We've got an order from an integrator who is fitting out a tidal-turbine test site. They need one tethered, open-frame research ROV with a sensor head that tilts, to look at turbines and the seabed round them. It's a one-off, so count on one a year. It works in sea water down to 100 m (IP68). It must hold station in one knot from ahead or from the side with 100 m of tether out, sit level, and come up by itself if the power fails. The head should tilt at least 40 degrees up and down. Allow for 2 kg of extra instruments on the head and 50 N of payload under the bow.

The site has its own gear. The tether is 18 mm thick, neutrally buoyant, and brings 400 V DC and a fibre. The vehicle runs on 48 V and may draw 2,500 W. The customer's imaging sonar is 125 mm wide, 122 long and 62 high; the Doppler velocity log is 114 mm across and 158 long, and must look straight down. Their crane has a four-leg sling with 12 mm shackles. Keep the vehicle under 135 kg in air, and within 1,400 x 1,150 x 1,000 mm (length, width, height) without the tether, so it goes through the store's hatch. They'll open it on the quay, so the electronics have to come out with hand tools.

I'd like parts and shop time to stay under 90,000 dollars, without the customer's own instruments. We're a general marine workshop: welding, sheet bending, lathes, mills, a router, laser cutting, several kinds of 3D printing. We have regular suppliers for castings, mouldings, composites, rubber, anodising, circuit boards and subsea connectors.

**Design reasoning**

**What one knot asks for**

One knot is 0.514 m/s, a dynamic pressure of 136 Pa. A hundred metres of 18 mm tether show 1.8 m² to the flow: 244 N at a drag coefficient of 1. For the vehicle I allow a drag area of 0.78 m², or 106 N more. So I need about 350 N ahead, and perhaps a little more sideways, where the frame is longer.

A 196 mm propeller at 1,000 rpm gives 0.22 x 1,025 x 16.67² x 0.196⁴ = 92 N. With eight level thrusters, four set fore and aft and four athwart give 368 N each way, at best 18 N in hand. Turned to 45 degrees, all eight work in both directions: 8 x 92 x 0.707 = 520 N ahead, and somewhat less sideways, where four of them run in reverse. I take that, in four corner pairs of opposite hand so that their torques cancel. Two upright thrusters add 184 N of heave.

Each propeller takes 1.7 N m, and seal and oil about 0.08. A frameless 190 W motor rated at 1.8 N m drives the shaft directly, without a reducer. That is a thin margin, though the motor has 3.6 N m for peaks. The 1.7 is an estimate, so I must measure it on a trial thruster before ordering the motors. A dry motor pod would have its shaft seal working against 10 bar. I fill the pods with oil instead, and a spring-loaded diaphragm keeps it up to 0.16 bar above the sea, so the lip seal sees only that. Two 6001 bearings take the thrust in both directions, through shoulders one way and circlips the other.

**Frame and decks**

The nozzles set the frame's height. A thruster's strut is 242 mm from tip to tip. The outer units stand on the lower deck; the inner ones hang from 6 mm discs under the upper deck. That makes 248 mm between the decks. Two 10 mm skids stand 1,000 mm apart over their outer faces, so that no thruster reaches out past them sideways.

I consider a welded frame. Welding takes the T6 temper out of 6061 beside every seam and pulls the decks out of flat. So I bolt it: laser-cut 6061-T6 plate, with sawn bars. The cross members are milled to length and drawn against the rails by two M6 screws at each end. Rails and members are pocketed to save mass. Everything is anodised, with zinc anodes.

Four 44 x 10 mm posts run from keel plates up to two lift bars with 24 mm eyes for the shackles. If two legs of the sling take all 1.2 kN, an eye pulls 600 N at 83 mm from its post. At the bolt hole that is 14 MPa, of about 240.

The budget decides how the odd shapes are made. A mould would fall on one vehicle alone, so propellers, nozzles, saddles and lamp arms are printed in PA12 powder. The nozzles are a 2 mm skin filled with poured foam. The upright ducts are turned from 8 inch PVC pipe, whose 202.7 mm bore suits the same propeller.

**Dry rooms and power**

2,500 W at 48 V is 52 A, but the converter loses 4% and would then draw 2,500 / 0.96 = 2,604 W from the tether. So its current limit may be 50 A at most: 50 x 48 / 0.96 = 2,500 W. The 400 V ends in a tether bottle of its own astern, where the converter sits on a metal cap that the sea cools. The drivers of all ten motors in one housing would need ten motor cables through its lid. I put a two-axis driver for each corner pair in a can above its inner thruster, so four branch cables and two motor cables do. Each branch carries 19.2 A at peak behind a 20 A fuse.

The main housing stands upright between the decks, 200 mm across, with every connector on its top cap. Its wall is 3 mm between the seal seats: at 100 m the hoop stress is 1.0 x 100 / 3 = 33 MPa, and I estimate buckling at about 7.7 MPa. The round housings are turned from 6061 and hard anodised. Their caps seal on O-rings squeezed by a quarter.

**The head**

Cameras, sonar and lamps tilt together about one cross axis. Even if the whole head, some 7 kg, sat at the height of the lamps, 113 mm above the axis, it would ask for 7.8 N m. Two kilograms at the sonar's face add 2.2. The 100:1 gearmotor gives 12 N m, 25 at peak, and has a holding brake. It runs in a sealed can on the port side, on two 6004 bearings behind a lip seal rated at 15 bar. The starboard end turns in a water-wetted acetal block. The controller stops at 45 degrees and a steel pin at 48. Four M5 threads under the camera housing take further instruments; one no longer than the housing and up to 50 mm deep clears deck and cables at full tilt.

**Keeping it up, and upright**

Without foam the vehicle would be about 48 kg heavy in sea water, 470 N against 184 N of heave. Seventeen routed slabs of closed-cell PVC foam, 57 litres in all, lift 50 kg. The foam is good for 20 bar.

Foam in the bilge alone would pull the centre of lift down toward the centre of mass. High foam is better, but the port deck carries the tilt actuator and the sonar's cable and has room for only one 50 mm slab. So the tall stacks stand to starboard, and low floats in the port bilge balance them sideways. I estimate the centre of lift 33 mm above the centre of mass. That rights the vehicle with 121.6 x 9.81 x 0.033 x sin 1° = 0.69 N m per degree. Four zinc weights settle the trim, and four spare threads let them be moved.

The tether is too much for that righting moment. Its grip sits 0.43 m above the level thrusters, so in one knot it tips the vehicle with 244 x 0.43 = 105 N m, against 121.6 x 9.81 x 0.033 = 39 N m even when it lies on its side. The vehicle's own 106 N also act above the thrusters, since ducts, floats and head stand up there, and tip it by 106 x 0.01 / 0.69 = 1.5 degrees for every 10 mm. A bridle on the frame must take the tether's pull far enough below the thrusters' height to balance that, and no further aft than the thrusters can hold against the yaw of a pull from the side. From there to its bottle the tether must run without strain, tied clear of the propellers.

**Cables, assembly, service**

Loose cables near propellers worry me most. Each lamp cable is tied to its arm and twice to a lift bar. The free length between is 375 mm: the tilt needs 340, and it would take 415 to reach a duct's rim.

The lower frame is built first, with the outer thrusters. The upper deck is built aside with its ducts, cans and inner thrusters and lowered over the posts. The main housing goes in through the hatch, then come lift bars, tether bottle, head and cables, and the last floats. Motors, bearings, seals, connectors, drivers, converter and computers are bought.

**Check against the brief**

- One knot: not met as drawn. Ahead there is thrust, 520 N against an estimated 350 N. Sideways, four thrusters run in reverse and the other four may push no harder, or the vehicle would creep ahead; so reversed ones must give at least 350 / 520 = 67% of their full thrust, and more for the longer side's drag. That is still to be measured on the trial thruster; if it falls short, propeller or nozzle must change. And the tether would tip the vehicle until its pull is led in low. To be tested in the water.
- 100 m, IP68: the lowest seal and foam ratings are 15 and 20 bar, against 10. The acrylic camera domes, lamp windows and vacuum ports are ordered for 20 bar. To be proved under pressure.
- Comes up without power, sits level: by estimate 1.8 kg light and, in still water, within half a degree. Each 1% that the depth squeezes off the foam costs 0.6 kg of lift, so its maker must state the loss at 10 bar. To be tested. In fresh water it would sink slowly.
- Tilt: met, 45 degrees each way. At the upper stop the starboard lamp's connector clears a float by only about 4 mm, so the float must be relieved there.
- 2 kg on the head: met for torque, 10 of 12 N m, if seal friction stays within the other 2, which the seal's supplier must confirm, and for fixing, by the threads under the camera housing. Not met afloat: the model has no foam to carry the instruments' weight in water, and how much they need must be worked out from their volume once the customer names them.
- 50 N under the bow: met for strength. Midway between its beams it bends the payload plate to about 6 MPa. Six free holes for M6 bolts along the plate's edges take the payload or its brackets. Not met afloat: the vehicle is only 1.8 x 9.81 = 18 N light, so 50 N would sink it. Foam to make the payload neutral isn't drawn yet. The bottle under that plate clears the ground by only 12 mm and still needs a guard.
- Tether, sonar and log: met. The 18 mm tether is potted into its own penetrator, of 18.6 mm bore, the head has room for the sonar's 125 x 122 x 62 mm, and the 114 mm log looks straight down between the cradles, 232 mm apart.
- 48 V, 2,500 W: not yet shown. With the converter's loss, its 50 A limit gives exactly 2,500 W, so it must be set lower by its tolerance and any shortfall in efficiency. Ten motors draw 48 A at their rating and the rest about 3 A; the computer shares out the peaks, and trims full thrust by at least 1 A.
- Shackles: met, the four 24 mm eyes in 10 mm bars take a 12 mm shackle's pin and jaw.
- Size: met, 1,200 x 1,007 x about 870 mm, the last over the lamp cables at their highest. The tether's moulded sleeve stands some 45 mm further astern.
- Mass: met by my tally, 122 kg with foam, weights and cables, against 135. The bridle, the bottle's guard and the missing foam must fit in the 13 kg left. It must still be weighed.
- Electronics out with hand tools: met, but lift bars, spine float and tether bottle come off before the main housing, and the top float before the starboard stern can.
- 90,000 dollars: not costed. Stock plate and pipe, printed nylon and the absence of moulds serve it, but prices and shop hours must be added up before release.

The model below still has no bridle, no foam for instruments and payload, no guard under the bow bottle and no relief in the float by the lamp. I won't release it for building until these are worked out and drawn.

design.py (build123d, millimetres) builds the pieces and their assembly, and ends with product, the parts list, where each made piece names the folder of its shop programs. Its other words: bodies: what moves as one, the first standing still; joins: how the copies of a body hold; joints: a tree, each at 0 in the pose drawn; stops: copies that meet at the end of a range; cables: drawn only; order: each copy with the way it comes from, and how far; show: about six seconds of the product at work; carries: the load of its use; yearly: how many are made in a year; spec: the ratings, loads, sizes and flows of such a product; drives: what moves each axis; tools: tool points with their payload; balances: it walks, flies, swims or balances. Part 1 of 5:

FILE: design.py
"""Tethered open-frame research ROV: ten thrusters and a tilting sensor head. x runs aft, y to starboard."""
from functools import cache
from math import atan, ceil, cos, degrees, pi, radians, sin, sqrt, tan

from build123d import *


# ---------------------------------------------------------------- frame
SKID_Y, SKID_T, SKID_H = 490, 10, 202                  # inner face, thickness, height
SKID_BOW, SKID_STERN, SKID_TIP_R = -583, 672, 30       # where the raked ends meet the top edge
SOLE_BOW, SOLE_STERN, SOLE_R = -490, 474, 28
ARCH_X, ARCH_FLAT, ARCH_SPAN, ARCH_Z, ARCH_R = -19, 91, 413, 118, 498
ARCH_BAR, WINDOW_TOP, WINDOW_TIP, WINDOW_R = 22, 138, 219, 6
FOOT_POST = (421, 456)                                 # from the middle of the arch
BOW_WINDOW, STERN_WINDOW = (-527, 28), (556, 16)       # outer corner's x, lowest corner's z
SKID_SCREWS = [(128 * k, 171) for k in range(-4, 5)]
DOUBLER_T, DOUBLER_INSET = 6, 2
DOUBLER_SCREWS = [(436, 93), (448, 26), (424, 14), (320, 73)]      # from the middle of the arch

PLATE_T = 6
BAR_H, BAR_TOP = 50, 188
RAIL_W, RAIL_X = 12, (-547, 600)
END_W, MID_W, MID_X = 25, 12, (-157, 242)
END_X = (RAIL_X[0] + END_W / 2, RAIL_X[1] - END_W / 2)
RAIL_Y, MEMBER_Y = SKID_Y - RAIL_W / 2, SKID_Y - RAIL_W
CORNER_Z = (148, 177)                                  # two screws draw each member's milled end against its rail, under the skid
RAIL_SCREWS, END_SCREWS, MID_SCREWS = (-448, -192, 64, 320, 545), (-440, -300, 300, 440), (-420, -70, 70, 420)
POCKET_RIM, POCKET_WEB, POCKET_R, POCKET_LAND = 5, 4, 9, 11    # the members' aft faces and the rails' inner faces are pocketed between their screws
LOWER_TOP = BAR_TOP + PLATE_T
LOWER_WINDOWS = [(-425, -187, -205, 205), (260, 530, -235, 235), (-600, -462, -225, 225)]      # x0, x1, y0, y1
LOWER_SIDE_WINDOWS = [(-140, 224, 146, 466, 80), (-358, -175, 230, 466, 20), (260, 430, 260, 466, 20)]     # the same, and the corners' radius
DRAIN_D, DRAINS = 20, [(x, y) for x in (-115, -83, -51) for y in (40, 78)]

UPPER_Z = 442
UPPER_TOP = UPPER_Z + PLATE_T
UPPER_BOW, UPPER_STERN, UPPER_CORNER_R = (-544, 418), (396, 342), 75
NOTCH_X, NOTCH_Y = -320, 140
GROMMET_R = 10                                         # a thruster's plug passes the bare hole
HATCHES, HATCH_R = [(-62, 236, -84, 84), (-270, -95, -58, 58)], 103       # cables pass here, and the main housing lifts out
UPPER_WINDOWS = [(-262, -112, 236, 368), (180, 282, 262, 336), (-290, -115, -280, -236), (-435, -332, -220, -170)]       # under the floats
STERN_EDGE = [(320, 347), (430, 322), (615, 222)]
STERN_NOTCH = (300, 394, 82, 256)
LAP_SCREWS = [(355, 50), (345, 280), (375, 315)]
STANDOFF_D, BOW_STANDOFF, STERN_STANDOFF = 22, (-512, 265), (556, 105)

SPINE_Y, SPINE_T, SPINE_SCREWS = 122, 12, (-78, 48, 140)       # keel and hanger plates: inner face, thickness, edge screws
KEEL_Z, KEEL_POST_Z = 105, (150, 174)
HANGER_X, HANGER_Z, HANGER_POST_Z = (-96, 205), 372, (386, 412)
HANGER_HOLES = [(x, z) for x in (-81, -2, 26, 54, 82, 110) for z in (388, 412)]
POST_X, POST_W, POST_T, POST_Z = (-53, 170), 44, 10, (138, 712)
POST_TIE_D, POST_TIES = 6, [(-5, 628), (12, 603)]
LIFT_X, LIFT_Z, LIFT_H, LIFT_T = (-170, 308), 686, 46, 10
LIFT_EYES, LIFT_EYE_D, LIFT_HOLES = (-136, 232), 24, (-106, -84, -20, 12, 68, 96)     # eyes for 12 mm shackles
LIFT_HOLE_D = 10
LIFT_LUG = (262, 756)                                  # the bar rises here to carry the tether yoke
LIFT_Y = SPINE_Y - POST_T - LIFT_T                     # the main housing passes between the bars
CRADLE_X, CRADLE_TOP, CRADLE_HALF, CRADLE_KNEE, CRADLE_SOLE = 38, 135, 172, 97, 88
CRADLE_WINDOW_Z, CRADLE_WINDOW, CRADLE_SIDE_WINDOW = (20, 106), 30, (72, 132)
CRADLE_BOLTS, CRADLE_BOLT_Z = (-111, -37, 37, 111), 122
CRADLE_HOLES = [(x, CRADLE_BOLT_Z) for x in (-74, 0, 74)] + [(x, 65) for x in (-124, -51, 51, 124)]
BEAM_X, BEAM_L, BEAM_W, BEAM_H, BEAM_SCREW_Y = (-442, -174), 356, 12, 65, 150
PAYLOAD_W, PAYLOAD_SCREW_Y = 100, 38
PAYLOAD_FREE = [(-340, 40), (-270, 40), (-200, 40)]    # free holes for a payload, clear of the bottle's saddles
PAYLOAD_Z = BAR_TOP - BEAM_H - PLATE_T
BOX_SIZE, BOX_AT, BOX_SCREW = (104, 56, 104), [(-420, -250), (-418, 412), (505, -298)], 30
ANODE_SIZE, ANODE_AT = (28, 40, 82), [(-490, 372), (545, 430)]
BUTTON_R, BUTTON_H, BUTTON_STUD = 8, 8, 6              # small anodes for housings that plastic parts insulate from the frame

# ---------------------------------------------------------------- floats and trim
# Slabs of rigid closed-cell PVC foam, 150 kg/m3, good for 20 bar, sealed with epoxy paint
# Those on the starboard deck balance those in the port bilge, and all stand clear of the jets, the head's sweep and the lifting eyes
FLOAT_R, FLOAT_GAP, FLOAT_HOLE_D, FLOAT_WASHER, STUD_PROUD = 11, 2, 8, (6.4, 30, 1.5), 9
DECK_FLOAT_T, DECK_LAYERS, DECK_FLOAT_Y, DUCT_ROOM_R = 75, 2, 145, 113
FORE_FLOAT_EDGE = [(-375, 262), (-308, 262), (-308, 226), (-200, 226), (-152, 178), (-152, DECK_FLOAT_Y)]        # inboard edges, from bow to stern, round the stand, the cans and their cables
AFT_FLOAT_EDGE = [(215, DECK_FLOAT_Y), (215, 252), (332, 252)]
TOP_FLOAT_T, TOP_FLOAT_EDGE = 80, [(320, DECK_FLOAT_Y), (320, 74), (435, 74)]
WING_FLOAT_T, WING_FLOAT_Y, WING_FLOAT_NOSE = 50, -292, [(-300, -226), (-316, -210), (-316, -DECK_FLOAT_Y), (-490, -DECK_FLOAT_Y), (-490, -231), (-336, -231)]
CORE_FLOAT_T, CORE_LAYERS, CORE_FLOAT_SIDE, CORE_ROOM_R, CORE_NOTCH = 75, 3, [(-155, 35), (-82, 108), (20, 108)], 112, (-46, 14)      # the compass's cable rises in the notch
SPINE_LAYERS, SPINE_FLOAT_OUTLINE = 3, [(-12, 672), (22, 672), (62, 618), (140, 618), (150, 705), (200, 705), (200, 780), (75, 780), (-12, 712)]
SPINE_FLOAT_T = 2 * LIFT_Y / SPINE_LAYERS
BILGE_FLOAT_T, JET_ROOM_R, FOOT_ROOM_R, BOX_ROOM = 70, 125, 24, 6
STERN_FLOAT_T, STERN_FLOAT_EDGE = WING_FLOAT_T, [(480, -380), (445, -345), (445, -325), (370, -275), (300, -275), (300, -228)]      # inboard edge, round the junction box and its cable
BILGE_PAD_H, BOW_PAD_X, STERN_PAD_X = 20, (-320, -290), 370        # pads on the bilge floats stand in the lower deck's windows, and end short of the nozzles
FORE_STUDS, AFT_STUDS, WING_STUDS = [(-320, 345), (-85, 300)], [(183, 178), (305, 300)], [(-460, -188), (-90, -258)]
CORE_STUDS, SPINE_STUDS = [(-80, -58), (-80, 58)], [(40, LIFT_Z), (124, LIFT_Z)]
BOW_STUDS, WAIST_STUDS = [(-440, -440), (-335, -217), (-210, -217)], [(x, y) for x in (-129, 213) for y in (-448, -164)]
STERN_STUDS = [(455, -440), (275, -247)]
TRIM_D, TRIM_T = 50, 19
TRIM_AT, SPARE_TRIM_AT = [(465, 445), (465, 390), (545, 370), (545, 315)], [(-494, 450), (-400, 260), (545, -370), (545, -240)]

# ---------------------------------------------------------------- thruster: z aft from the strut's rear face, x along the strut
THRUST_Z, THRUST_ANGLE = 315, 45
CORNERS = [(-219, 144, 1), (312, 156, -1)]             # inner units: x, y, and +1 if the jet runs outboard
OUTER = [(-411, 342), (492, 338)]
BLADE_PHASE = [30, 70, 0, 20, 110, 65, 85, 10, 15, 45]
STRUT_T, STRUT_W, STRUT_REACH, STRUT_TEE, STRUT_HUB_D, STRUT_FILLET = 20, 16, 121, 70, 70, 6
STRUT_SCREW_Y, NOZZLE_SCREW, SPIGOT_D = 11, (110, 24), 40
NOZZLE_R, NOZZLE_BORE_R, NOZZLE_Z = 118, 100, (-19, 94)
NOZZLE_PAD_L = 24
NOZZLE_SKIN, POUR_D = 2, 10                            # the foil is filled with foam through a hole under each end of the strut
POD_R, POD_BOLT_R = 34, 30.5
POD_JOINT, POD_FRONT, POD_NOSE, POD_TAIL = -76, -94, -112, 12
STATOR_R, STATOR_BORE_R, STATOR_Z, END_TURN = 27, 18, (-64, -26), 3        # frameless motor
MAIN_BEARING, NOSE_BEARING, SHAFT_SEAL = (12, 28, 8), (8, 16, 5), (12, 22, 7)      # 6001, 688 and lip seal: bore, outside, width
BEARING_Z, NOSE_BEARING_Z, SEAL_Z = -17, -73, 2
BEARING_END = BEARING_Z + 2 * MAIN_BEARING[2]
# Thrust astern goes through the shoulders of shaft and housing, thrust ahead (184 N at most) through two circlips
HOUSING_CLIP, SHAFT_CLIP, CLIP_PLAY = (29.4, 1.2, 23.6), (11.5, 1, 15.1), 0.1      # DIN 472 28 and DIN 471 12: groove, thickness, free rim
PLUG_PLAY, CORD, GROOVE_W, GROOVE_DEEP = 0.03, 2, 2.7, 1.5                 # 2 mm O-rings, squeezed 25%
MOUTH, MOUTH_L = 1, 2.8                                # a bore's 20 degree lead-in, which opens wider than the fitted ring
BEARING_GRIP, SHAFT_GRIP = 0.006, 0.005                # on the radius: N7 housings, warmed for fitting, and ground k5 shafts; the bearings are C3
END_PLAY, WAVE_WASHER = 1.8, (8.2, 10.6)               # the nose bearing slides against a wave washer, which has 1.2 of travel left for the shaft's 0.5 of play at most
POD_PORT_Z, BLEED_Z, OIL_R, DIAPHRAGM_R, SPRING_Z = -85, -25, 21, 25, (-109, -100)
STEM_R, STEM_PROUD = 1.5, 7                            # the piston's stem stands so far out of the nose when the pod is full, and is flush in its guide when the reserve is spent
LEAD_WAY_R, LEAD_WAY_D, LEAD_WAY_ANGLE = 17, 7, 15     # one way for the phases and one for the Hall lead; oil and air pass both
BEAD_T, BEAD_ROOM = 2.5, 2                             # the diaphragm's rim, free and clamped
ROTOR_SEAT_D, SHANK_D, PIN_Z, PIN_D, PIN_L, SHAFT_END = 14, 10, 21, 4, 28, 107
THRUST_R, THRUST_SEAT, SEAT_ANGLE = 17, (14, 18), 30   # the nut clamps cone and hub against a steel collar on the shaft's conical shoulder
HUB_Z, HUB_R, CONE_END = (5, 52), (31, 28.5), (93, 16)
PROP_R, PROP_PITCH, BLADES, BLADE_Z = 98, 130, 3, 32
BLADE_SECTIONS = [(22, 36, 7), (45, 52, 5.5), (72, 78, 4), (99, 104, 3)]   # radius, chord, thickness
WASHER = (10.5, 30, 2.5)                               # ISO 7093 M10
DISC_R, DISC_BOLT_R = 68, 60

MAIN_SEAT_R, NOSE_SEAT_R = (size[1] / 2 - BEARING_GRIP for size in (MAIN_BEARING, NOSE_BEARING))
HOUSING_OUT = [(POD_R - 0.4, POD_JOINT), (POD_R, POD_JOINT + 0.4), (POD_R, -STRUT_T), (SPIGOT_D / 2 - PLUG_PLAY, -STRUT_T),
               (SPIGOT_D / 2 - PLUG_PLAY, POD_TAIL - 1), (SPIGOT_D / 2 - 1, POD_TAIL)]
HOUSING_IN = [(STATOR_R + MOUTH, POD_JOINT), (STATOR_R, POD_JOINT + MOUTH_L), (STATOR_R, STATOR_Z[1]), (STATOR_R - 1.5, STATOR_Z[1]),
              (STATOR_R - 1.5, -22.5), (MAIN_BEARING[1] / 2 + 0.5, -22.5), (MAIN_SEAT_R, -22), (MAIN_SEAT_R, BEARING_END),
              (SHAFT_SEAL[1] / 2 + 0.4, BEARING_END), (SHAFT_SEAL[1] / 2, BEARING_END + 0.8), (SHAFT_SEAL[1] / 2, SEAL_Z + SHAFT_SEAL[2]),
              (8, SEAL_Z + SHAFT_SEAL[2]), (8, POD_TAIL)]
HOUSING_RECESSES = [(HOUSING_CLIP[0] / 2, BEARING_Z - HOUSING_CLIP[1], HOUSING_CLIP[1] + CLIP_PLAY)]       # root radius, z, width
CARRIER_END = STATOR_Z[0] - END_TURN - 0.5
CARRIER_OUT = [(POD_R - 0.4, POD_FRONT), (POD_R, POD_FRONT + 0.4), (POD_R, POD_JOINT), (STATOR_R - PLUG_PLAY, POD_JOINT),
               (STATOR_R - PLUG_PLAY, CARRIER_END - 0.5), (STATOR_R - 0.5, CARRIER_END)]
CARRIER_IN = [(OIL_R, POD_FRONT), (OIL_R, POD_JOINT), (6.5, POD_JOINT), (6.5, NOSE_BEARING_Z), (NOSE_SEAT_R, NOSE_BEARING_Z),
              (NOSE_SEAT_R, CARRIER_END - 0.4), (NOSE_BEARING[1] / 2 + 0.4, CARRIER_END)]
CARRIER_GROOVES = [(STATOR_R - GROOVE_DEEP, POD_JOINT + 3.4, GROOVE_W)]    # root radius, z, width
NOSE_OUT = [(14, POD_NOSE), (POD_R, POD_FRONT - 2, 22), (POD_R, POD_FRONT)]        # a third number is the radius of an arc
NOSE_IN = [(2, POD_NOSE), (2, SPRING_Z[0]), (8, SPRING_Z[0]), (8, SPRING_Z[1] - 2), (OIL_R, SPRING_Z[1] - 2), (OIL_R, POD_FRONT - BEAD_ROOM),
           (DIAPHRAGM_R + 1, POD_FRONT - BEAD_ROOM), (DIAPHRAGM_R + 1, POD_FRONT)]
NOSE_SEAT = POD_FRONT - 4
THREAD_Z = CONE_END[0] - 2
WAVE_Z = NOSE_BEARING_Z + NOSE_BEARING[2]
NOSE_JOURNAL_R, MAIN_JOURNAL_R, SEAL_LAND_R = NOSE_BEARING[0] / 2 - 0.015, MAIN_BEARING[0] / 2 + SHAFT_GRIP, SHAFT_SEAL[0] / 2 - 0.02


def shoulder(r):
    """The point of the shaft's conical shoulder at this radius; the cone also leads the lip seal on."""
    return r, THRUST_SEAT[0] + (SEAL_LAND_R - r) / tan(radians(SEAT_ANGLE))


SHAFT_OUT = [(3.6, NOSE_BEARING_Z), (NOSE_JOURNAL_R, NOSE_BEARING_Z + 0.4), (NOSE_JOURNAL_R, WAVE_Z + END_PLAY),
             (ROTOR_SEAT_D / 2 - 0.5, WAVE_Z + END_PLAY), (ROTOR_SEAT_D / 2, WAVE_Z + END_PLAY + 0.5),
             (ROTOR_SEAT_D / 2, STATOR_Z[1]), (8, STATOR_Z[1]), (8, BEARING_Z), (MAIN_JOURNAL_R, BEARING_Z), (MAIN_JOURNAL_R, BEARING_END),
             (SEAL_LAND_R, BEARING_END), shoulder(SEAL_LAND_R), shoulder(SHANK_D / 2), (SHANK_D / 2, SHAFT_END - 1), (SHANK_D / 2 - 1, SHAFT_END)]
SHAFT_GROOVES = [(3.9, THREAD_Z - 3, 3), (SHAFT_CLIP[0] / 2, BEARING_END - CLIP_PLAY, SHAFT_CLIP[1] + CLIP_PLAY)]
SHANK_BORE_R = SHANK_D / 2 + 0.1
THRUST_OUT = [(THRUST_R, THRUST_SEAT[0]), (THRUST_R, THRUST_SEAT[1] - 0.5), (THRUST_R - 0.5, THRUST_SEAT[1])]
THRUST_IN = [shoulder(SEAL_LAND_R), shoulder(SHANK_BORE_R), (SHANK_BORE_R, THRUST_SEAT[1])]
CONE_OUT = [(HUB_R[1], HUB_Z[1]), (CONE_END[1], CONE_END[0], 85)]
CONE_IN = [(SHANK_BORE_R + 0.5, HUB_Z[1]), (SHANK_BORE_R, HUB_Z[1] + 0.5), (SHANK_BORE_R, CONE_END[0])]

DUCT_AT, DUCT_R, DUCT_BORE_R = (52, 236), 109.55, 101.35       # 8 inch schedule 40 pipe
DUCT_Z, DUCT_TOP, DUCT_LAP, DUCT_LAP_R = 492, 694, 15, 105.5
DUCT_THRUST_Z, DUCT_TEE, DUCT_SCREW_ANGLE = 564, 40, 7
DUCT_OPENING_R, DUCT_PLUG_D, DUCT_ANODE_X = PROP_R + 2.5, 18, -55          # the propeller comes off through the deck, its plug through the wall
DUCT_SEAT_R, DUCT_SEAT_TOP = 102.2, DUCT_THRUST_Z + STRUT_T + 2        # a bored seat and shoulder for the strut
DUCT_OUT = [(DUCT_LAP_R - 0.6, DUCT_Z - DUCT_LAP), (DUCT_LAP_R - 0.1, DUCT_Z - DUCT_LAP + 0.5), (DUCT_LAP_R - 0.1, DUCT_Z),
            (DUCT_R, DUCT_Z), (DUCT_R, DUCT_TOP - 1), (DUCT_R - 1, DUCT_TOP)]
DUCT_IN = [(DUCT_BORE_R, DUCT_Z - DUCT_LAP), (DUCT_BORE_R, DUCT_THRUST_Z), (DUCT_SEAT_R, DUCT_THRUST_Z), (DUCT_SEAT_R, DUCT_SEAT_TOP),
           (DUCT_SEAT_R + 0.6, DUCT_SEAT_TOP + 2), (DUCT_SEAT_R + 0.6, DUCT_TOP - 6), (DUCT_BORE_R + 4, DUCT_TOP)]
COLLAR_OUT = [(DUCT_R, UPPER_TOP), (DUCT_R, DUCT_Z)]
COLLAR_IN = [(DUCT_BORE_R, UPPER_TOP), (DUCT_BORE_R, DUCT_Z - DUCT_LAP), (DUCT_LAP_R, DUCT_Z - DUCT_LAP),
             (DUCT_LAP_R, DUCT_Z - 0.5), (DUCT_LAP_R + 0.5, DUCT_Z)]

# ---------------------------------------------------------------- pressure housings
CAN_R, CAN_BORE_R, CAN_FLANGE_R, CAN_NECK_R, CAN_BASE_R, CAN_BOLT_R = 52, 44, 64, 21, 66, 58
CAN_BASE_T, CAN_PLUG_Z, CAN_FLANGE_Z, CAN_SHOULDER, CAN_TOP, CAN_GLAND_Z, CAN_LEAD_R = 8, 18, 14, 90, 122, 32, 102
CAN_OUT = [(CAN_FLANGE_R, CAN_BASE_T), (CAN_FLANGE_R, CAN_FLANGE_Z), (CAN_R, CAN_FLANGE_Z), (CAN_R, CAN_SHOULDER - 6),
           (CAN_R - 6, CAN_SHOULDER, 6), (CAN_NECK_R, CAN_SHOULDER), (CAN_NECK_R, CAN_TOP - 5), (CAN_NECK_R - 5, CAN_TOP, 5)]
CAN_IN = [(CAN_BORE_R + MOUTH, CAN_BASE_T), (CAN_BORE_R, CAN_BASE_T + MOUTH_L), (CAN_BORE_R, CAN_SHOULDER - 8), (15, CAN_SHOULDER - 8),
          (15, CAN_TOP - 12), (0, CAN_TOP - 12)]
CAN_RECESSES = [(CAN_R - 3, 46, 34)]                   # a thinner wall above the ports
CAN_BASE_OUT = [(CAN_BASE_R - 0.5, 0), (CAN_BASE_R, 0.5), (CAN_BASE_R, CAN_BASE_T), (CAN_BORE_R - PLUG_PLAY, CAN_BASE_T),
                (CAN_BORE_R - PLUG_PLAY, CAN_PLUG_Z - 1), (CAN_BORE_R - 1, CAN_PLUG_Z)]
CAN_BASE_GROOVES = [(CAN_BORE_R - GROOVE_DEEP, CAN_BASE_T + 4, GROOVE_W)]
UNIT_L, UNIT_FOOT, UNIT_SCREW_Y = 70, 3, 31            # electronic units stand on a foot with two holes
DRIVER_SIZE, SWITCH_SIZE = (40, 52, 30), (54, 54, 22)
PROBE_R, PROBE_H, PROBE_X = 5, 4, -33                  # a leak probe is stuck low in each housing that holds a supply, driver or camera


def sealed_bore(r, half, seat, waist, mouth=(MOUTH, MOUTH_L)):
    """A tube's bore about z = 0: a seal seat with its lead-in at each end, and a thinner wall between."""
    end = [(r + mouth[0], half), (r, half - mouth[1]), (r, half - seat), (waist, half - seat)]
    return [(x, -z) for x, z in end] + end[::-1]


MAIN_X, MAIN_R, MAIN_BORE_R, MAIN_L, MAIN_BOLT_R = 92, 100, 90, 194, 95
CAP_T, CAP_PLUG, CAP_RECESS_R, BIG_CORD, BIG_GROOVE_DEEP, BIG_MOUTH = 16, 24, 82, 4, 3, (1.8, 5)
MAIN_OUT = [(MAIN_R, -MAIN_L / 2), (MAIN_R, MAIN_L / 2)]
MAIN_IN = sealed_bore(MAIN_BORE_R, MAIN_L / 2, CAP_PLUG + 2, MAIN_R - 3, BIG_MOUTH)
CAP_OUT = [(MAIN_BORE_R - 1, -CAP_PLUG), (MAIN_BORE_R - 0.05, -CAP_PLUG + 1), (MAIN_BORE_R - 0.05, 0), (MAIN_R, 0),
           (MAIN_R, CAP_T - 0.5), (MAIN_R - 0.5, CAP_T)]
CAP_IN = [(CAP_RECESS_R, -CAP_PLUG), (CAP_RECESS_R, 0), (0, 0)]
CAP_GROOVES = [(MAIN_BORE_R - BIG_GROOVE_DEEP, z, 5.2) for z in (-20.8, -13)]
MAIN_TOP = LOWER_TOP + CAP_T + MAIN_L
POWER_RING_R, DATA_RING_R, FOOT_BOLT_R = 66, 37, 85
PORTS = {"supply": 0, "stern starboard": 30, "depth": 60, "vacuum": 90, "starboard lamp": 120, "bow starboard": 150,
         "compass": 180, "bow port": 210, "tilt": 240, "port lamp": 270, "inertial": 300, "stern port": 330}
DATA_PORTS = {"port duct": 40, "starboard duct": 90, "camera": 204, "sonar": 248, "log": 292, "tether": 336}
BRANCHES = ("bow port", "bow starboard", "stern port", "stern starboard")      # each feeds one can and its two motors
BIG_PORTS = ("supply", "sonar", *BRANCHES)
# The rack is a thick plate that stands on edge under the top cap. Units and plate are bedded in heat paste, so that their 38 W pass to the water with 16 K
RACK_W, RACK_T, RACK_L, RACK_FOOT, RACK_SCREW_X = 110, 15, 100, 22, (-44, 0, 44)
UNIT_X, UNIT_Z = (32, -26), -62
# The board hangs 60 below the rack and 136 below the cap's skirt, so that a hand reaches every plug and fuse
SPACER_R, SPACER_L, SPACER_STUD = 74, 80, 8
BOARD_R, BOARD_HOLE_R, BOARD_T, BOARD_SCREW_D = 85, 30, 1.6, 4.3
BOARD_Z = MAIN_TOP - 2 * SPACER_L - BOARD_T
STUD_Y = 11                                            # the supply's two studs stand so far to each side of their connector
# A motor driver's power plug and signal plug on the board: angle and radius of each
DRIVER_PLUGS = {port: ((PORTS[port], 62), (PORTS[port], 73)) for port in BRANCHES} | {"vertical": ((PORTS["depth"], 52), (75, 74))}
LOG_R, LOG_L, LOG_BOLT_R = 57, 158, 40
LOG_PLATE, LOG_PLATE_SCREW, LOG_Z = (118, 46), (108, 30), BAR_TOP - PLATE_T      # half sizes

TETHER_AT, TETHER_TILT = (290, 0, 713), 8
TETHER_CAP_R, TETHER_R, TETHER_BORE_R, TETHER_ROD_R, TETHER_PLUG = 62, 50, 45, 55.5, 15
TETHER_Z, TETHER_FLOOR, TETHER_ROOM_R, SUPPLY_X, DATA_X, VENT_Y = (45, 200, 212), 14, 40, -27, -34, -34
TETHER_SEALS = (4, 9.5)                                # two rings at each end, so far from the tube's end
GRIP_M, GRIP_STUD, GRIP_L, GRIP_BORE, GRIP_RING = 24, 16, 24, 18.6, 26       # the tether's penetrator, and the bore of the O-ring in its flange
TAIL_FLOOR, RIB_R, RIB_Z = TETHER_Z[1] - TETHER_PLUG, 35, (160, 170)       # a rib in the tube takes its earth screw
# The converter's whole base lies in heat paste on the head cap's floor; 90 mm stay free above it for the tether's ends
CONVERTER_X, CONVERTER_SIZE, CONVERTER_FOOT, CONVERTER_SCREW = 5, (40, 60, 80), 5, (15, 25)
EARTH_AT, LUG = [Vector(-24, -21, TETHER_FLOOR), Vector(0, 40, RIB_Z[1]), Vector(20, -18, TAIL_FLOOR)], (4.3, 9, 2)     # head cap, tube, tail cap
TETHER_PROBE = Vector(-24, 21, TETHER_FLOOR)
YOKE_T, YOKE_HOLE_R, YOKE_BOLT_R, YOKE_SCREW_X = 12, 41, 52, 25
TETHER_PLUG_R = TETHER_BORE_R - PLUG_PLAY
HEAD_CAP_OUT = [(TETHER_CAP_R - 1, 0), (TETHER_CAP_R, 1), (TETHER_CAP_R, TETHER_Z[0]), (TETHER_PLUG_R, TETHER_Z[0]),
                (TETHER_PLUG_R, TETHER_Z[0] + TETHER_PLUG - 1), (TETHER_BORE_R - 1, TETHER_Z[0] + TETHER_PLUG)]
HEAD_CAP_IN = [(0, TETHER_FLOOR), (TETHER_ROOM_R, TETHER_FLOOR), (TETHER_ROOM_R, TETHER_Z[0] + TETHER_PLUG)]
HEAD_CAP_GROOVES = [(TETHER_BORE_R - GROOVE_DEEP, TETHER_Z[0] + z, GROOVE_W) for z in TETHER_SEALS]
TAIL_CAP_OUT = [(TETHER_BORE_R - 1, TAIL_FLOOR), (TETHER_PLUG_R, TAIL_FLOOR + 1), (TETHER_PLUG_R, TETHER_Z[1]),
                (TETHER_CAP_R, TETHER_Z[1]), (TETHER_CAP_R, TETHER_Z[2] - 1), (TETHER_CAP_R - 1, TETHER_Z[2])]
TAIL_CAP_GROOVES = [(TETHER_BORE_R - GROOVE_DEEP, TETHER_Z[1] - z - GROOVE_W, GROOVE_W) for z in TETHER_SEALS]
TETHER_OUT = [(TETHER_R, TETHER_Z[0]), (TETHER_R, TETHER_Z[1])]
TETHER_IN = [(TETHER_BORE_R + MOUTH, TETHER_Z[0]), (TETHER_BORE_R, TETHER_Z[0] + MOUTH_L), (TETHER_BORE_R, RIB_Z[0]), (RIB_R, RIB_Z[0]),
             (RIB_R, RIB_Z[1]), (TETHER_BORE_R, RIB_Z[1]), (TETHER_BORE_R, TETHER_Z[1] - MOUTH_L), (TETHER_BORE_R + MOUTH, TETHER_Z[1])]

BOTTLE_R, BOTTLE_BORE_R, BOTTLE_L, BOTTLE_BOLT_R, BOTTLE_CAP_T, BOTTLE_PLUG = 42, 35, 236, 38.5, 12, 10
BOTTLE_OUT, BOTTLE_IN = [(BOTTLE_R, -BOTTLE_L / 2), (BOTTLE_R, BOTTLE_L / 2)], sealed_bore(BOTTLE_BORE_R, BOTTLE_L / 2, 14, BOTTLE_R - 2.5)
BOTTLE_CAP_OUT = [(BOTTLE_BORE_R - 1, -BOTTLE_PLUG), (BOTTLE_BORE_R - PLUG_PLAY, 1 - BOTTLE_PLUG), (BOTTLE_BORE_R - PLUG_PLAY, 0),
                  (BOTTLE_R + 2, 0), (BOTTLE_R + 2, BOTTLE_CAP_T - 2), (BOTTLE_R, BOTTLE_CAP_T, 2)]
BOTTLE_CAP_GROOVES = [(BOTTLE_BORE_R - GROOVE_DEEP, -4 - GROOVE_W, GROOVE_W)]
SENSOR_SIZE, SENSOR_SCREW_Y, BOTTLE_ANODE_X = (30, 34, 60), 24, -24
SADDLE_RISE, SADDLE_W, SADDLE_L, SADDLE_H, SADDLE_PITCH, SADDLE_SCREW = 61, 66, 36, 38, 140, (24, 12)
BAND_W, BAND_T, BAND_SEAT = 9, 0.6, (49, 20)           # the band passes the saddle this far from the axis, and half so wide
BAND_SCREW_ANGLE = -80                                 # a band's screw lies at the side, and so clears the ground under the bow bottle
BOW_BOTTLE_X, STERN_BOTTLE_X, STERN_BOTTLE_Y = -300, (442, 556), -98

# ---------------------------------------------------------------- head: its own frame lies on the tilt axis
TILT_AT, TILT_POSE, TILT_RANGE = (-380, 0, 585), -15, 45
STAND_Y, STAND_T, STAND_HALF, STAND_BOLT_X, STAND_FEET, STAND_WINDOW_Z = 235, 20, 68, 59, (-58, -36, 12, 36), 514
STAND_GAP, STAND_CAP_R, STAND_EAR = 1, 56, 15
SEAT_PIN, SEAT_PIN_PROUD = (6, 16), 4                  # a dowel in each stand's milled seat clocks and locates what lies in it
STOP_ANGLE, STOP_X, STOP_PIN, STOP_PIN_Z, HORN_R = TILT_RANGE + 3, 35, (8, 30), -5.5, 43       # the port cheek's horns meet a pin in the actuator
DOWEL_GRIP = 0.02
CAMERA_X, CAMERA_Y, CAMERA_Z, CAMERA_WALL, CAMERA_FLOOR, CAMERA_R = (-94, -32), 96, (-72, 18), 14, 12, 11
LID_T, LID_GROOVE, LID_PLAY, CHEEK_R = 12, 3, 0.5, 30
LID_VENT, LID_PROBE = (20, -50), (-12, -50)
CAMERA_SIZE = (29, 29, 38)
EYE_Y, EYE_Z, EYE_PORT_R, EYE_BOLT_R = 50, -27, 22, 40
DOME_R, DOME_WALL, DOME_FLANGE = 33, 4, (36, 4)
RING_OUT = [(44, 0), (44, 7), (43, 8)]
RING_IN = [(DOME_FLANGE[0] + 0.2, 0), (DOME_FLANGE[0] + 0.2, DOME_FLANGE[1]), (DOME_R + 1, DOME_FLANGE[1]), (DOME_R + 1, 8)]
LID_SCREWS = [(y, z) for y in (-55, 55) for z in (CAMERA_Z[0] + 5, CAMERA_Z[1] - 5)] + [(y, -35) for y in (5 - CAMERA_Y, CAMERA_Y - 5)]
CHEEK_SCREWS = [(-80, 4), (-80, -56), (-50, -56)]
CHEEK_PIN, CHEEK_PINS = (4, 12), [(-50, 4), (-80, -26)]        # dowels bring both axles into line
CHEEK_SLOT = (5, 4.02)                                 # length and width: the second dowel stands in a slot that points at the first
SONAR_X, SONAR_W, SONAR_H, SONAR_SCREWS = (-103, 19), 125, 62, [(-40, 30), (-4, 30)]
SONAR_SLOT = (116, 24, 44)                             # the array's frame: width, height, z
SONAR_TOP = CAMERA_Z[1] + SONAR_H
BRIDGE_T, BRIDGE_Y, BRIDGE_X, BRIDGE_SCREW = 12, 90, (-58, 10), (-43, 75)
INSTRUMENT_SCREWS = [(-78, 30), (-50, 30)]             # free threads under the camera housing for further instruments
ARM_X, ARM_Z, ARM_BEAM = (-54, 24), (64, 76), 20
ARM_T, ARM_WINDOWS, ARM_RAIL_X = ARM_Z[1] - ARM_Z[0], ((104, 146), (156, 198)), -2        # the aft rail runs behind the windows
LAMP_AT, LAMP_R, LAMP_NECK_R, LAMP_L, LAMP_BAND_Z = (-68, 283, 113), 33, 26, 96, 50
LAMP_BLOCKS, LAMP_BLOCK_Z = [(-54, -37), (6, 24)], 94
LAMP_RISE, LAMP_BAND_SEAT = LAMP_AT[2] - ARM_Z[1], (35.5, 24)      # a black cradle between the blocks carries the lamp and its band
LAMP_SCREW_D, LAMP_SCREW_PILOT, LAMP_SCREW = 3.5, (2.8, 9), (23, 12)
# Each lamp cable is tied under its arm's rail and twice under its lift bar, so that no free length of it reaches a duct
TIE_W, TIE_T, ARM_TIE_Y, BAR_TIE_X = 4.8, 1.2, 128, (LIFT_HOLES[0], LIFT_HOLES[2])
ARM_TIE_WEB, BAR_TIE_WEB = (ARM_T, 13), (LIFT_H / 2 - sqrt(LIFT_HOLE_D ** 2 - TIE_W ** 2) / 2, LIFT_T)       # what a tie goes round with the cable: height, width
WINDOW_Z, WINDOW_GLASS_R, BEZEL_L, BEZEL_THREAD, ENGINE_Z = (3, 9), 25, 20, (52, 1.5), 40
GASKET_T, GASKET_ROOM = 1, 0.8                         # the bezel presses the glass through a gasket onto the body's lip
LAMP_OUT = [(21.5, WINDOW_Z[1]), (21.5, WINDOW_Z[1] + GROOVE_DEEP), (LAMP_NECK_R - 1, WINDOW_Z[1] + GROOVE_DEEP), (LAMP_NECK_R, WINDOW_Z[1] + 2.5),
            (LAMP_NECK_R, 29), (LAMP_R, 36), (LAMP_R, 80), (22, 92, 16), (14, LAMP_L)]
LAMP_IN = [(19, WINDOW_Z[1]), (19, ENGINE_Z), (14, ENGINE_Z), (14, 82), (5.25, 82), (5.25, LAMP_L)]
LAMP_GROOVES = [(LAMP_NECK_R - 1.2, BEZEL_L + 1, 3)]
LAMP_RINGS = [(LAMP_R - 1, z, 2.5) for z in (58, 66)]
BEZEL_CORE_R = WINDOW_GLASS_R + 0.2
BEZEL_OUT = [(LAMP_R - 3, 0), (LAMP_R, 3, 3), (LAMP_R, BEZEL_L - 6), (LAMP_R - 4, BEZEL_L)]
BEZEL_IN = [(23.5, 0), (22.5, 1), (22.5, WINDOW_Z[0] - GASKET_ROOM), (BEZEL_CORE_R, WINDOW_Z[0] - GASKET_ROOM), (BEZEL_CORE_R, WINDOW_Z[1] + 1), (LAMP_NECK_R, WINDOW_Z[1] + 1), (LAMP_NECK_R, BEZEL_L)]
WHIP_Z, WHIP_R, WHIP_SPAN = 118, 15, (-26, 104)
LAMP_STUD, LAMP_PORT_RING = 10, 15                     # the connector's thread, and the bore of the O-ring in its flange

# tilt actuator: z outboard from the cheek
TILT_R, TILT_BORE_R, TILT_BOLT_R, TILT_Z, TILT_GLAND_Z = 48, 40, 44, (10, 34, 46, 170), 113
TILT_FLOOR, HAND_HOLE_R = TILT_Z[3] - 14, 22.5         # under the end cover a hand hole leads to the gearmotor's plug
COVER_R, COVER_T, COVER_PLUG, COVER_BOLT_R = 36, 8, 10, 30
TILT_PROBE = Vector(0, PROBE_R + 0.5 - TILT_BORE_R, TILT_FLOOR)        # at the can's lowest point
WEEP_R, WEEP_D, WEEP_MOUTH = 24, 3, (31.5, 16, 1.5)      # what weeps past the seal runs under the bearings to the probe; the mouth's radius, size and depth
TILT_BEARING, TILT_SEAL, TILT_BEARING_Z = (20, 42, 12), (28, 40, 7), 22        # 6004 and lip seal
TILT_SHOULDER_R, LIP_LEAD_ANGLE = 12.5, 20             # a DIN 3760 lead-in takes the seal's lip from the bearings' shoulder up to its land
FLANGE_R, FLANGE_T, FLANGE_BOLT_R, PILOT_R, DRIVE_R, DRIVE_Z = 28, 8, 20, 8, 8, (50, 76)
KEY_W, KEY_L, KEYWAY_DEEP, HUB_KEYWAY_DEEP, OUTPUT_R = 5, 20, 3, 2.3, 14       # DIN 6885 A 5 x 5 x 20
KEY_AT = Vector(DRIVE_R - KEYWAY_DEEP, 0, sum(DRIVE_Z) / 2)
GEAR_R, GEAR_BOLT_R, GEAR_FLANGE, GEAR_END = 26, 31, (36, 6), 140
CLIP = (19, 1.2, 26)                                   # DIN 471 20: groove, thickness, outside
TILT_SEAT_R, TILT_JOURNAL_R = TILT_BEARING[1] / 2 - BEARING_GRIP, TILT_BEARING[0] / 2 + SHAFT_GRIP
TILT_NOSE_OUT = [(TILT_R - 1, TILT_Z[0]), (TILT_R, TILT_Z[0] + 1), (TILT_R, TILT_Z[1]), (TILT_BORE_R - PLUG_PLAY, TILT_Z[1]),
                 (TILT_BORE_R - PLUG_PLAY, TILT_Z[2] - 1), (TILT_BORE_R - 1, TILT_Z[2])]
TILT_SEAL_BACK = TILT_Z[0] + TILT_SEAL[2]              # the lip faces the water, and a wall backs the seal against its pressure
TILT_LAND_R = TILT_SEAL[0] / 2
TILT_LAND_END = TILT_BEARING_Z - (TILT_LAND_R - TILT_SHOULDER_R) / tan(radians(LIP_LEAD_ANGLE))
TILT_NOSE_IN = [(TILT_SEAL[1] / 2 + 0.4, TILT_Z[0]), (TILT_SEAL[1] / 2, TILT_Z[0] + 0.8), (TILT_SEAL[1] / 2, TILT_SEAL_BACK), (TILT_LAND_R + 0.5, TILT_SEAL_BACK),
                (TILT_LAND_R + 0.5, TILT_SEAL_BACK + 1.5), (18.5, TILT_SEAL_BACK + 1.5), (18.5, TILT_BEARING_Z), (TILT_SEAT_R, TILT_BEARING_Z),
                (TILT_SEAT_R, TILT_Z[2] - 0.5), (TILT_BEARING[1] / 2 + 0.5, TILT_Z[2])]
TILT_NOSE_GROOVES = [(TILT_BORE_R - GROOVE_DEEP, TILT_Z[1] + 4, GROOVE_W)]
TILT_NOSE_RECESSES = [(WEEP_R + WEEP_D / 2 + 0.5, TILT_SEAL_BACK + 2, 1.5)]
TILT_CAN_OUT = [(TILT_R, TILT_Z[1]), (TILT_R, TILT_Z[3] - 1), (TILT_R - 1, TILT_Z[3])]
TILT_CAN_IN = [(TILT_BORE_R + MOUTH, TILT_Z[1]), (TILT_BORE_R, TILT_Z[1] + MOUTH_L), (TILT_BORE_R, TILT_FLOOR), (HAND_HOLE_R, TILT_FLOOR),
               (HAND_HOLE_R, TILT_Z[3] - MOUTH_L), (HAND_HOLE_R + MOUTH, TILT_Z[3])]
COVER_OUT = [(HAND_HOLE_R - 1, -COVER_PLUG), (HAND_HOLE_R - PLUG_PLAY, 1 - COVER_PLUG), (HAND_HOLE_R - PLUG_PLAY, 0), (COVER_R, 0), (COVER_R, COVER_T - 1), (COVER_R - 1, COVER_T)]
COVER_GROOVES = [(HAND_HOLE_R - GROOVE_DEEP, -4 - GROOVE_W, GROOVE_W)]
FLANGE_OUT = [(PILOT_R - 0.5, -4), (PILOT_R - PLUG_PLAY, -3.5), (PILOT_R - PLUG_PLAY, 0), (FLANGE_R, 0), (FLANGE_R, FLANGE_T)]

TILT_SHAFT_OUT = FLANGE_OUT + [(TILT_LAND_R, FLANGE_T), (TILT_LAND_R, TILT_LAND_END), (TILT_SHOULDER_R, TILT_BEARING_Z), (TILT_JOURNAL_R, TILT_BEARING_Z),
                               (TILT_JOURNAL_R, DRIVE_Z[0] - 0.5), (TILT_BEARING[0] / 2 - 0.5, DRIVE_Z[0]), (DRIVE_R - 0.02, DRIVE_Z[0]),
                               (DRIVE_R - 0.02, DRIVE_Z[1] - 0.5), (DRIVE_R - 0.5, DRIVE_Z[1])]
TILT_SHAFT_GROOVES = [(CLIP[0] / 2, TILT_Z[2], CLIP[1] + 0.1)]
BLOCK_Z, BLOCK_RIM, JOURNAL_R, JOURNAL_PLAY = (128, 156), (52, STAND_Y - CAMERA_Y - PLATE_T), 10, 0.1       # the rim keeps the block in its stand
SEAT_Z, BLOCK_LAND = BLOCK_RIM[1] + STAND_T / 2, 4     # the bush bears so far to each side of the stand's middle, and lets the journal lean by 1.4 degrees
PIVOT_R = 12.5
PIVOT_OUT = FLANGE_OUT + [(PIVOT_R, FLANGE_T), (PIVOT_R, BLOCK_Z[0] - 1.5), (JOURNAL_R - JOURNAL_PLAY, BLOCK_Z[0] - 1.5), (JOURNAL_R - JOURNAL_PLAY, BLOCK_Z[1] - 1), (JOURNAL_R - 1, BLOCK_Z[1])]
BLOCK_OUT = [(BLOCK_RIM[0] - 1, BLOCK_Z[0]), (BLOCK_RIM[0], BLOCK_Z[0] + 1), BLOCK_RIM, (TILT_R, BLOCK_RIM[1]), (TILT_R, BLOCK_Z[1] - 1), (TILT_R - 1, BLOCK_Z[1])]
BLOCK_IN = [(JOURNAL_R + 1, BLOCK_Z[0]), (JOURNAL_R, SEAT_Z - BLOCK_LAND), (JOURNAL_R, SEAT_Z + BLOCK_LAND), (JOURNAL_R + 1, BLOCK_Z[1])]

# ---------------------------------------------------------------- fasteners
COARSE = {3: 0.5, 4: 0.7, 5: 0.8, 6: 1, 8: 1.25, 10: 1.5}
CLEARANCE = {3: 3.4, 4: 4.5, 5: 5.5, 6: 6.6, 8: 9, 10: 11}
CAP_HEAD = {3: 5.5, 4: 7, 5: 8.5, 6: 10, 8: 13, 10: 16}
BUTTON_HEAD = {3: 5.7, 4: 7.6, 5: 9.5, 6: 10.5, 8: 14, 10: 17.5}
KEY = {3: 2, 4: 2.5, 5: 3, 6: 4, 8: 5, 10: 6}
NUT = {5: (8, 4), 6: (10, 5.2), 10: (16, 8.4)}
PORT_STUD, GLAND_H, CABLE_D, HOSE_D = 8, 22, 6, 14
BRANCH_D, CORE_D, SIGNAL_D, LAMP_CABLE_D = 10, 4, 3, 7     # a branch cable holds two cores of 3.3 mm2 (12 AWG) and a three-core signal lead
POLE_PITCH = 7.2                                       # of an XT60 plug
CONNECTORS = {12: (17, 48, 10), 16: (22, 56, 18)}      # by thread: diameter, length when mated, diameter of the plug's tail
BOOT_R, BOOT_L = 16, 60                                # the tilt actuator's plug
FORMING_D, FORMING_PILOT = 4.8, 3.8
SPOT_DEEP = 1.5

X, Y, Z = Vector(1, 0, 0), Vector(0, 1, 0), Vector(0, 0, 1)
SIDES = (-1, 1)                                        # port, starboard
FOOT = (Align.CENTER, Align.CENTER, Align.MIN)
HANG = (Align.CENTER, Align.CENTER, Align.MAX)


# ---------------------------------------------------------------- places and holes
def pose(at, z=Z, x=None):
    return Location(Plane(Vector(at), x_dir=x, z_dir=z))


def spot(place, *point):
    """Where a point of a placed frame lies."""
    return (place * Pos(*point)).position


def way(place, direction=Z):
    return spot(place, direction) - place.position


def radial(angle):
    return Vector(cos(radians(angle)), sin(radians(angle)), 0)


def circle(r, count, start=0, z=0):
    return [radial(start + 360 * k / count) * r + Z * z for k in range(count)]


def mirrored(points):
    return [(x, side * y) for side in SIDES for x, y in points]


def hole(at, along, d, depth, **more):
    return {"at": tuple(Vector(at)), "along": tuple(along), "d": d, "depth": depth, **more}


def clear(at, along, m, wall, sunk=False):
    return hole(at, along, CLEARANCE[m], wall, through=True, **({"countersink": round(2.24 * m, 1)} if sunk else {}))


def tapped(at, along, m, engaged):
    """A blind thread for a screw that goes so far in."""
    pitch = COARSE[m]
    return hole(at, along, m - pitch, engaged + 4.5 * pitch, tap=m, tap_depth=engaged + 2 * pitch, pitch=pitch)


def tapped_through(at, along, m, wall, pitch=None):
    pitch = pitch or COARSE[m]
    return hole(at, along, m - pitch, wall, tap=m, tap_depth=wall, pitch=pitch, through=True)


def reamed(at, along, d, engaged):
    """A blind seat for a dowel that is pressed so far in."""
    return hole(at, along, d - DOWEL_GRIP, engaged + 1.5, ream=d - DOWEL_GRIP, drill=d - 0.2)


def spot_face(at, along, d, depth):
    return hole(at, along, d, depth, angle=180)


def side_port(angle, r, z, wall, m=12, pitch=1.5, seat=18):
    """A radial thread for a connector, penetrator or plug, on a spot face."""
    out = radial(angle)
    return [spot_face(out * r + Z * z, -out, seat, SPOT_DEEP), tapped_through(out * (r - SPOT_DEEP) + Z * z, -out, m, wall, pitch)]


def plate_holes(points, m, t):
    return [clear((x, y, t), -Z, m, t) for x, y in points]


def deck_taps(points):
    return [tapped_through((x, y, PLATE_T), -Z, 6, PLATE_T) for x, y in points]


def float_holes(points, t):
    return [hole((x, y, 0), Z, FLOAT_HOLE_D, t, through=True) for x, y in points]


def heads(place, holes):
    """The places of the screws, glands or plugs that go into these holes."""
    return [place * pose(h["at"], -Vector(h["along"])) for h in holes if "angle" not in h]


def threads(holes):
    return [{"male": False, "d": h["tap"], "pitch": h["pitch"], "from": h["at"], "to": Vector(h["at"]) + Vector(h["along"]) * h["tap_depth"]}
            for h in holes if "tap" in h]


def stud(d, pitch, z0, z1):
    return [{"male": True, "d": d, "pitch": pitch, "from": [0, 0, z0], "to": [0, 0, z1]}]


HEAD = Pos(TILT_AT) * Rot(0, TILT_POSE, 0)
TETHER = pose(TETHER_AT, (cos(radians(TETHER_TILT)), 0, sin(radians(TETHER_TILT))), (-sin(radians(TETHER_TILT)), 0, cos(radians(TETHER_TILT))))
ACTUATOR = pose(Vector(TILT_AT) - Y * (CAMERA_Y + PLATE_T), -Y, X)
COVER = ACTUATOR * Pos(0, 0, TILT_Z[3])
PIVOT = pose(Vector(TILT_AT) + Y * (CAMERA_Y + PLATE_T), Y, X)
INNER_UNITS = [pose((x, side * y, THRUST_Z), radial(side * jet * THRUST_ANGLE), Z) for x, y, jet in CORNERS for side in SIDES]
OUTER_UNITS = [pose((x, side * y, THRUST_Z), radial(side * jet * THRUST_ANGLE), Z) for (x, y), (_, _, jet) in zip(OUTER, CORNERS) for side in SIDES]
COLLARS = [Pos(DUCT_AT[0], side * DUCT_AT[1]) for side in SIDES]
DUCTS = [collar * Rot(0, 0, -side * 135) for collar, side in zip(COLLARS, SIDES)]
DUCT_UNITS = [duct * pose((0, 0, DUCT_THRUST_Z), -Z, X) for duct in DUCTS]
UNITS = INNER_UNITS + OUTER_UNITS + DUCT_UNITS
CANS = [pose(spot(unit, UPPER_TOP - THRUST_Z, 0, -STRUT_T / 2), Z, -way(unit)) for unit in INNER_UNITS]
CAN_OUTBOARD = [1 if way(can, Y).Y * can.position.Y > 0 else -1 for can in CANS]
CAN_SHELLS = [can * Rot(0, 0, 0 if out > 0 else 180) for can, out in zip(CANS, CAN_OUTBOARD)]      # turned so that the supply's port looks inboard
BOTTLES = [pose((BOW_BOTTLE_X, 0, PAYLOAD_Z - SADDLE_RISE), -X, -Z)] + [pose((x, STERN_BOTTLE_Y, UPPER_Z + SADDLE_RISE), Y, Z) for x in STERN_BOTTLE_X]
SADDLES = [bottle * Pos(0, 0, end * SADDLE_PITCH / 2) for bottle in BOTTLES for end in SIDES]
BOTTLE_CAPS = [bottle * pose((0, 0, end * BOTTLE_L / 2), Z * end, X) for bottle in BOTTLES for end in (1, -1)]
SENSORS = [cap * pose((0, 0, -BOTTLE_PLUG), -Z, X) for cap in BOTTLE_CAPS[::2]]
LAMPS = [HEAD * pose((LAMP_AT[0], side * LAMP_AT[1], LAMP_AT[2]), X, Z) for side in SIDES]
LAMP_CRADLES = [lamp * Pos(0, 0, LAMP_BAND_Z) for lamp in LAMPS]
EYES = [HEAD * pose((CAMERA_X[0], side * EYE_Y, EYE_Z), -X, Z) for side in SIDES]


def plan(points):
    return [(p.X, p.Y) for p in points]


def foot_points(points):
    return [(ARCH_X + end * x, z) for end in SIDES for x, z in points]


FRAME_SCREWS = (mirrored([(x, RAIL_Y) for x in RAIL_SCREWS]) + [(x, y) for x in END_X for y in END_SCREWS] + [(x, y) for x in MID_X for y in MID_SCREWS]
                + mirrored([(x, SPINE_Y + SPINE_T / 2) for x in SPINE_SCREWS]) + mirrored([(x, BEAM_SCREW_Y) for x in BEAM_X])
                + [(x + end * BOX_SCREW, y) for x, y in BOX_AT for end in SIDES] + mirrored(ANODE_AT))
OUTER_SCREWS = plan(spot(unit, 0, side * STRUT_SCREW_Y, -STRUT_T / 2) for unit in OUTER_UNITS for side in SIDES)
MAIN_SCREWS = plan(X * MAIN_X + p for p in circle(FOOT_BOLT_R, 4, 45))
LOG_SCREWS = plan(X * MAIN_X + p for p in circle(LOG_BOLT_R, 4, 45))
LOG_PLATE_SCREWS = mirrored([(MAIN_X + end * LOG_PLATE_SCREW[0], LOG_PLATE_SCREW[1]) for end in SIDES])
HANGER_SCREWS = mirrored([(x, SPINE_Y + SPINE_T / 2) for x in (HANGER_X[0] + 10, HANGER_X[1] - 10)])
STAND_FOOT_X = [(STAND_FEET[0] + STAND_FEET[1]) / 2, (STAND_FEET[2] + STAND_FEET[3]) / 2]
STAND_SCREWS = mirrored([(TILT_AT[0] + x, STAND_Y + STAND_T / 2) for x in STAND_FOOT_X])
COLLAR_BOLTS = circle(DUCT_LAP_R, 6, 0, UPPER_TOP)
COLLAR_SCREWS = plan(spot(collar, p) for collar in COLLARS for p in COLLAR_BOLTS)
MOUNT_SCREWS = plan(spot(can, p) for can in CANS for p in circle(DISC_BOLT_R, 4, 45))
LEAD_HOLES = plan(spot(can, p) for can, out in zip(CANS, CAN_OUTBOARD) for p in (X * CAN_LEAD_R, Y * out * CAN_LEAD_R))
SADDLE_PILOTS = [Vector(-SADDLE_RISE, end * SADDLE_SCREW[0], end * SADDLE_SCREW[1]) for end in SIDES]
CRADLE_PILOTS = [Vector(-LAMP_RISE, side * LAMP_SCREW[0], end * LAMP_SCREW[1]) for side in SIDES for end in SIDES]
SADDLE_SCREWS = plan(spot(saddle, p) for saddle in SADDLES for p in SADDLE_PILOTS)
PAYLOAD_SCREWS = mirrored([(x, PAYLOAD_SCREW_Y) for x in BEAM_X])
YOKE_SCREWS = [(p.X, p.Z) for p in (spot(TETHER, end * YOKE_SCREW_X, 0, -YOKE_T / 2) for end in SIDES)]

SKID_HOLES = plate_holes(SKID_SCREWS + foot_points(DOUBLER_SCREWS), 6, SKID_T)
DOUBLER_HOLES = [tapped_through((x, z, DOUBLER_T), -Z, 6, DOUBLER_T) for x, z in DOUBLER_SCREWS]
CORNER_SCREWS = [(x, z) for x in END_X + MID_X for z in CORNER_Z]
MEMBER_END_HOLES = [tapped((0, side * MEMBER_Y, z - BAR_TOP), -Y * side, 6, 13) for side in SIDES for z in CORNER_Z]
END_HOLES = [tapped((0, y, 0), -Z, 6, 10) for y in END_SCREWS] + MEMBER_END_HOLES
MID_HOLES = [tapped((0, y, 0), -Z, 6, 10) for y in MID_SCREWS] + MEMBER_END_HOLES
BEAM_HOLES = [tapped((0, side * y, z), along, 6, 10) for side in SIDES for y, z, along in ((BEAM_SCREW_Y, 0, -Z), (PAYLOAD_SCREW_Y, -BEAM_H, Z))]
LOWER_HOLES = (plate_holes(FRAME_SCREWS + OUTER_SCREWS + MAIN_SCREWS, 6, PLATE_T) + plate_holes(mirrored([BOW_STANDOFF, STERN_STANDOFF]), 8, PLATE_T)
               + deck_taps(LOG_PLATE_SCREWS + BOW_STUDS + WAIST_STUDS + STERN_STUDS + TRIM_AT + SPARE_TRIM_AT))
LOG_PLATE_HOLES = plate_holes(LOG_PLATE_SCREWS, 6, PLATE_T) + [clear((x, y, PLATE_T), -Z, 5, PLATE_T, sunk=True) for x, y in LOG_SCREWS]
UPPER_HOLES = (plate_holes(HANGER_SCREWS + STAND_SCREWS + mirrored(LAP_SCREWS), 6, PLATE_T) + plate_holes(mirrored([BOW_STANDOFF]), 8, PLATE_T)
               + plate_holes(COLLAR_SCREWS, 4, PLATE_T) + plate_holes(MOUNT_SCREWS, 5, PLATE_T) + deck_taps(FORE_STUDS + AFT_STUDS + WING_STUDS + CORE_STUDS))
STERN_HOLES = ([tapped_through((x, y, PLATE_T), -Z, 6, PLATE_T) for x, y in mirrored(LAP_SCREWS)] + plate_holes(mirrored([STERN_STANDOFF]), 8, PLATE_T)
               + plate_holes(SADDLE_SCREWS[4:], 5, PLATE_T))
PAYLOAD_HOLES = plate_holes(PAYLOAD_SCREWS + mirrored(PAYLOAD_FREE), 6, PLATE_T) + plate_holes(SADDLE_SCREWS[:4], 5, PLATE_T)
CRADLE_BOLT_AT = [(CRADLE_X + x, CRADLE_BOLT_Z) for x in CRADLE_BOLTS]
KEEL_HOLES = (plate_holes([(x, z) for x in POST_X for z in KEEL_POST_Z], 8, SPINE_T) + plate_holes(CRADLE_BOLT_AT, 6, SPINE_T)
              + [tapped((x, BAR_TOP, SPINE_T / 2), -Y, 6, 10) for x in SPINE_SCREWS])
HANGER_BOLT_HOLES = (plate_holes([(x, z) for x in POST_X for z in HANGER_POST_Z], 8, SPINE_T)
                     + [tapped((x, UPPER_Z, SPINE_T / 2), -Y, 6, 10) for x, _ in HANGER_SCREWS[:2]])
CRADLE_BOLT_HOLES = plate_holes(CRADLE_BOLT_AT, 6, PLATE_T)
POST_HOLES = [tapped_through((0, z, POST_T), -Z, 8, POST_T) for z in KEEL_POST_Z + HANGER_POST_Z] + plate_holes([(0, LIFT_Z)], 10, POST_T)
POST_HOLES += [hole((x, z, POST_T), -Z, POST_TIE_D, POST_T, through=True) for x, z in POST_TIES]
LIFT_BOLT_HOLES = plate_holes([(x, LIFT_Z) for x in POST_X], 10, LIFT_T) + plate_holes(YOKE_SCREWS + SPINE_STUDS, 6, LIFT_T)
YOKE_HOLES = (plate_holes(plan(circle(YOKE_BOLT_R, 4, 45)), 6, YOKE_T)
              + [tapped((end * YOKE_SCREW_X, side * LIFT_Y, YOKE_T / 2), -Y * side, 6, 10) for side in SIDES for end in SIDES])

HUB_HOLES = [clear(p, -Z, 4, STRUT_T) for p in circle(POD_BOLT_R, 3, 90)]
NOZZLE_PILOTS = [Vector(end * NOZZLE_SCREW[0], side * NOZZLE_SCREW[1], 0) for end in SIDES for side in SIDES]
TEE_HOLES = [clear(p - Z * STRUT_T, Z, 5, STRUT_T) for p in NOZZLE_PILOTS]
STRUT_TAPS = [tapped((end * STRUT_REACH, side * STRUT_SCREW_Y, -STRUT_T / 2), -X * end, 6, 10) for end in SIDES for side in SIDES]
DUCT_SCREW_WAYS = [radial(end + side * DUCT_SCREW_ANGLE) for end in (0, 180) for side in SIDES]
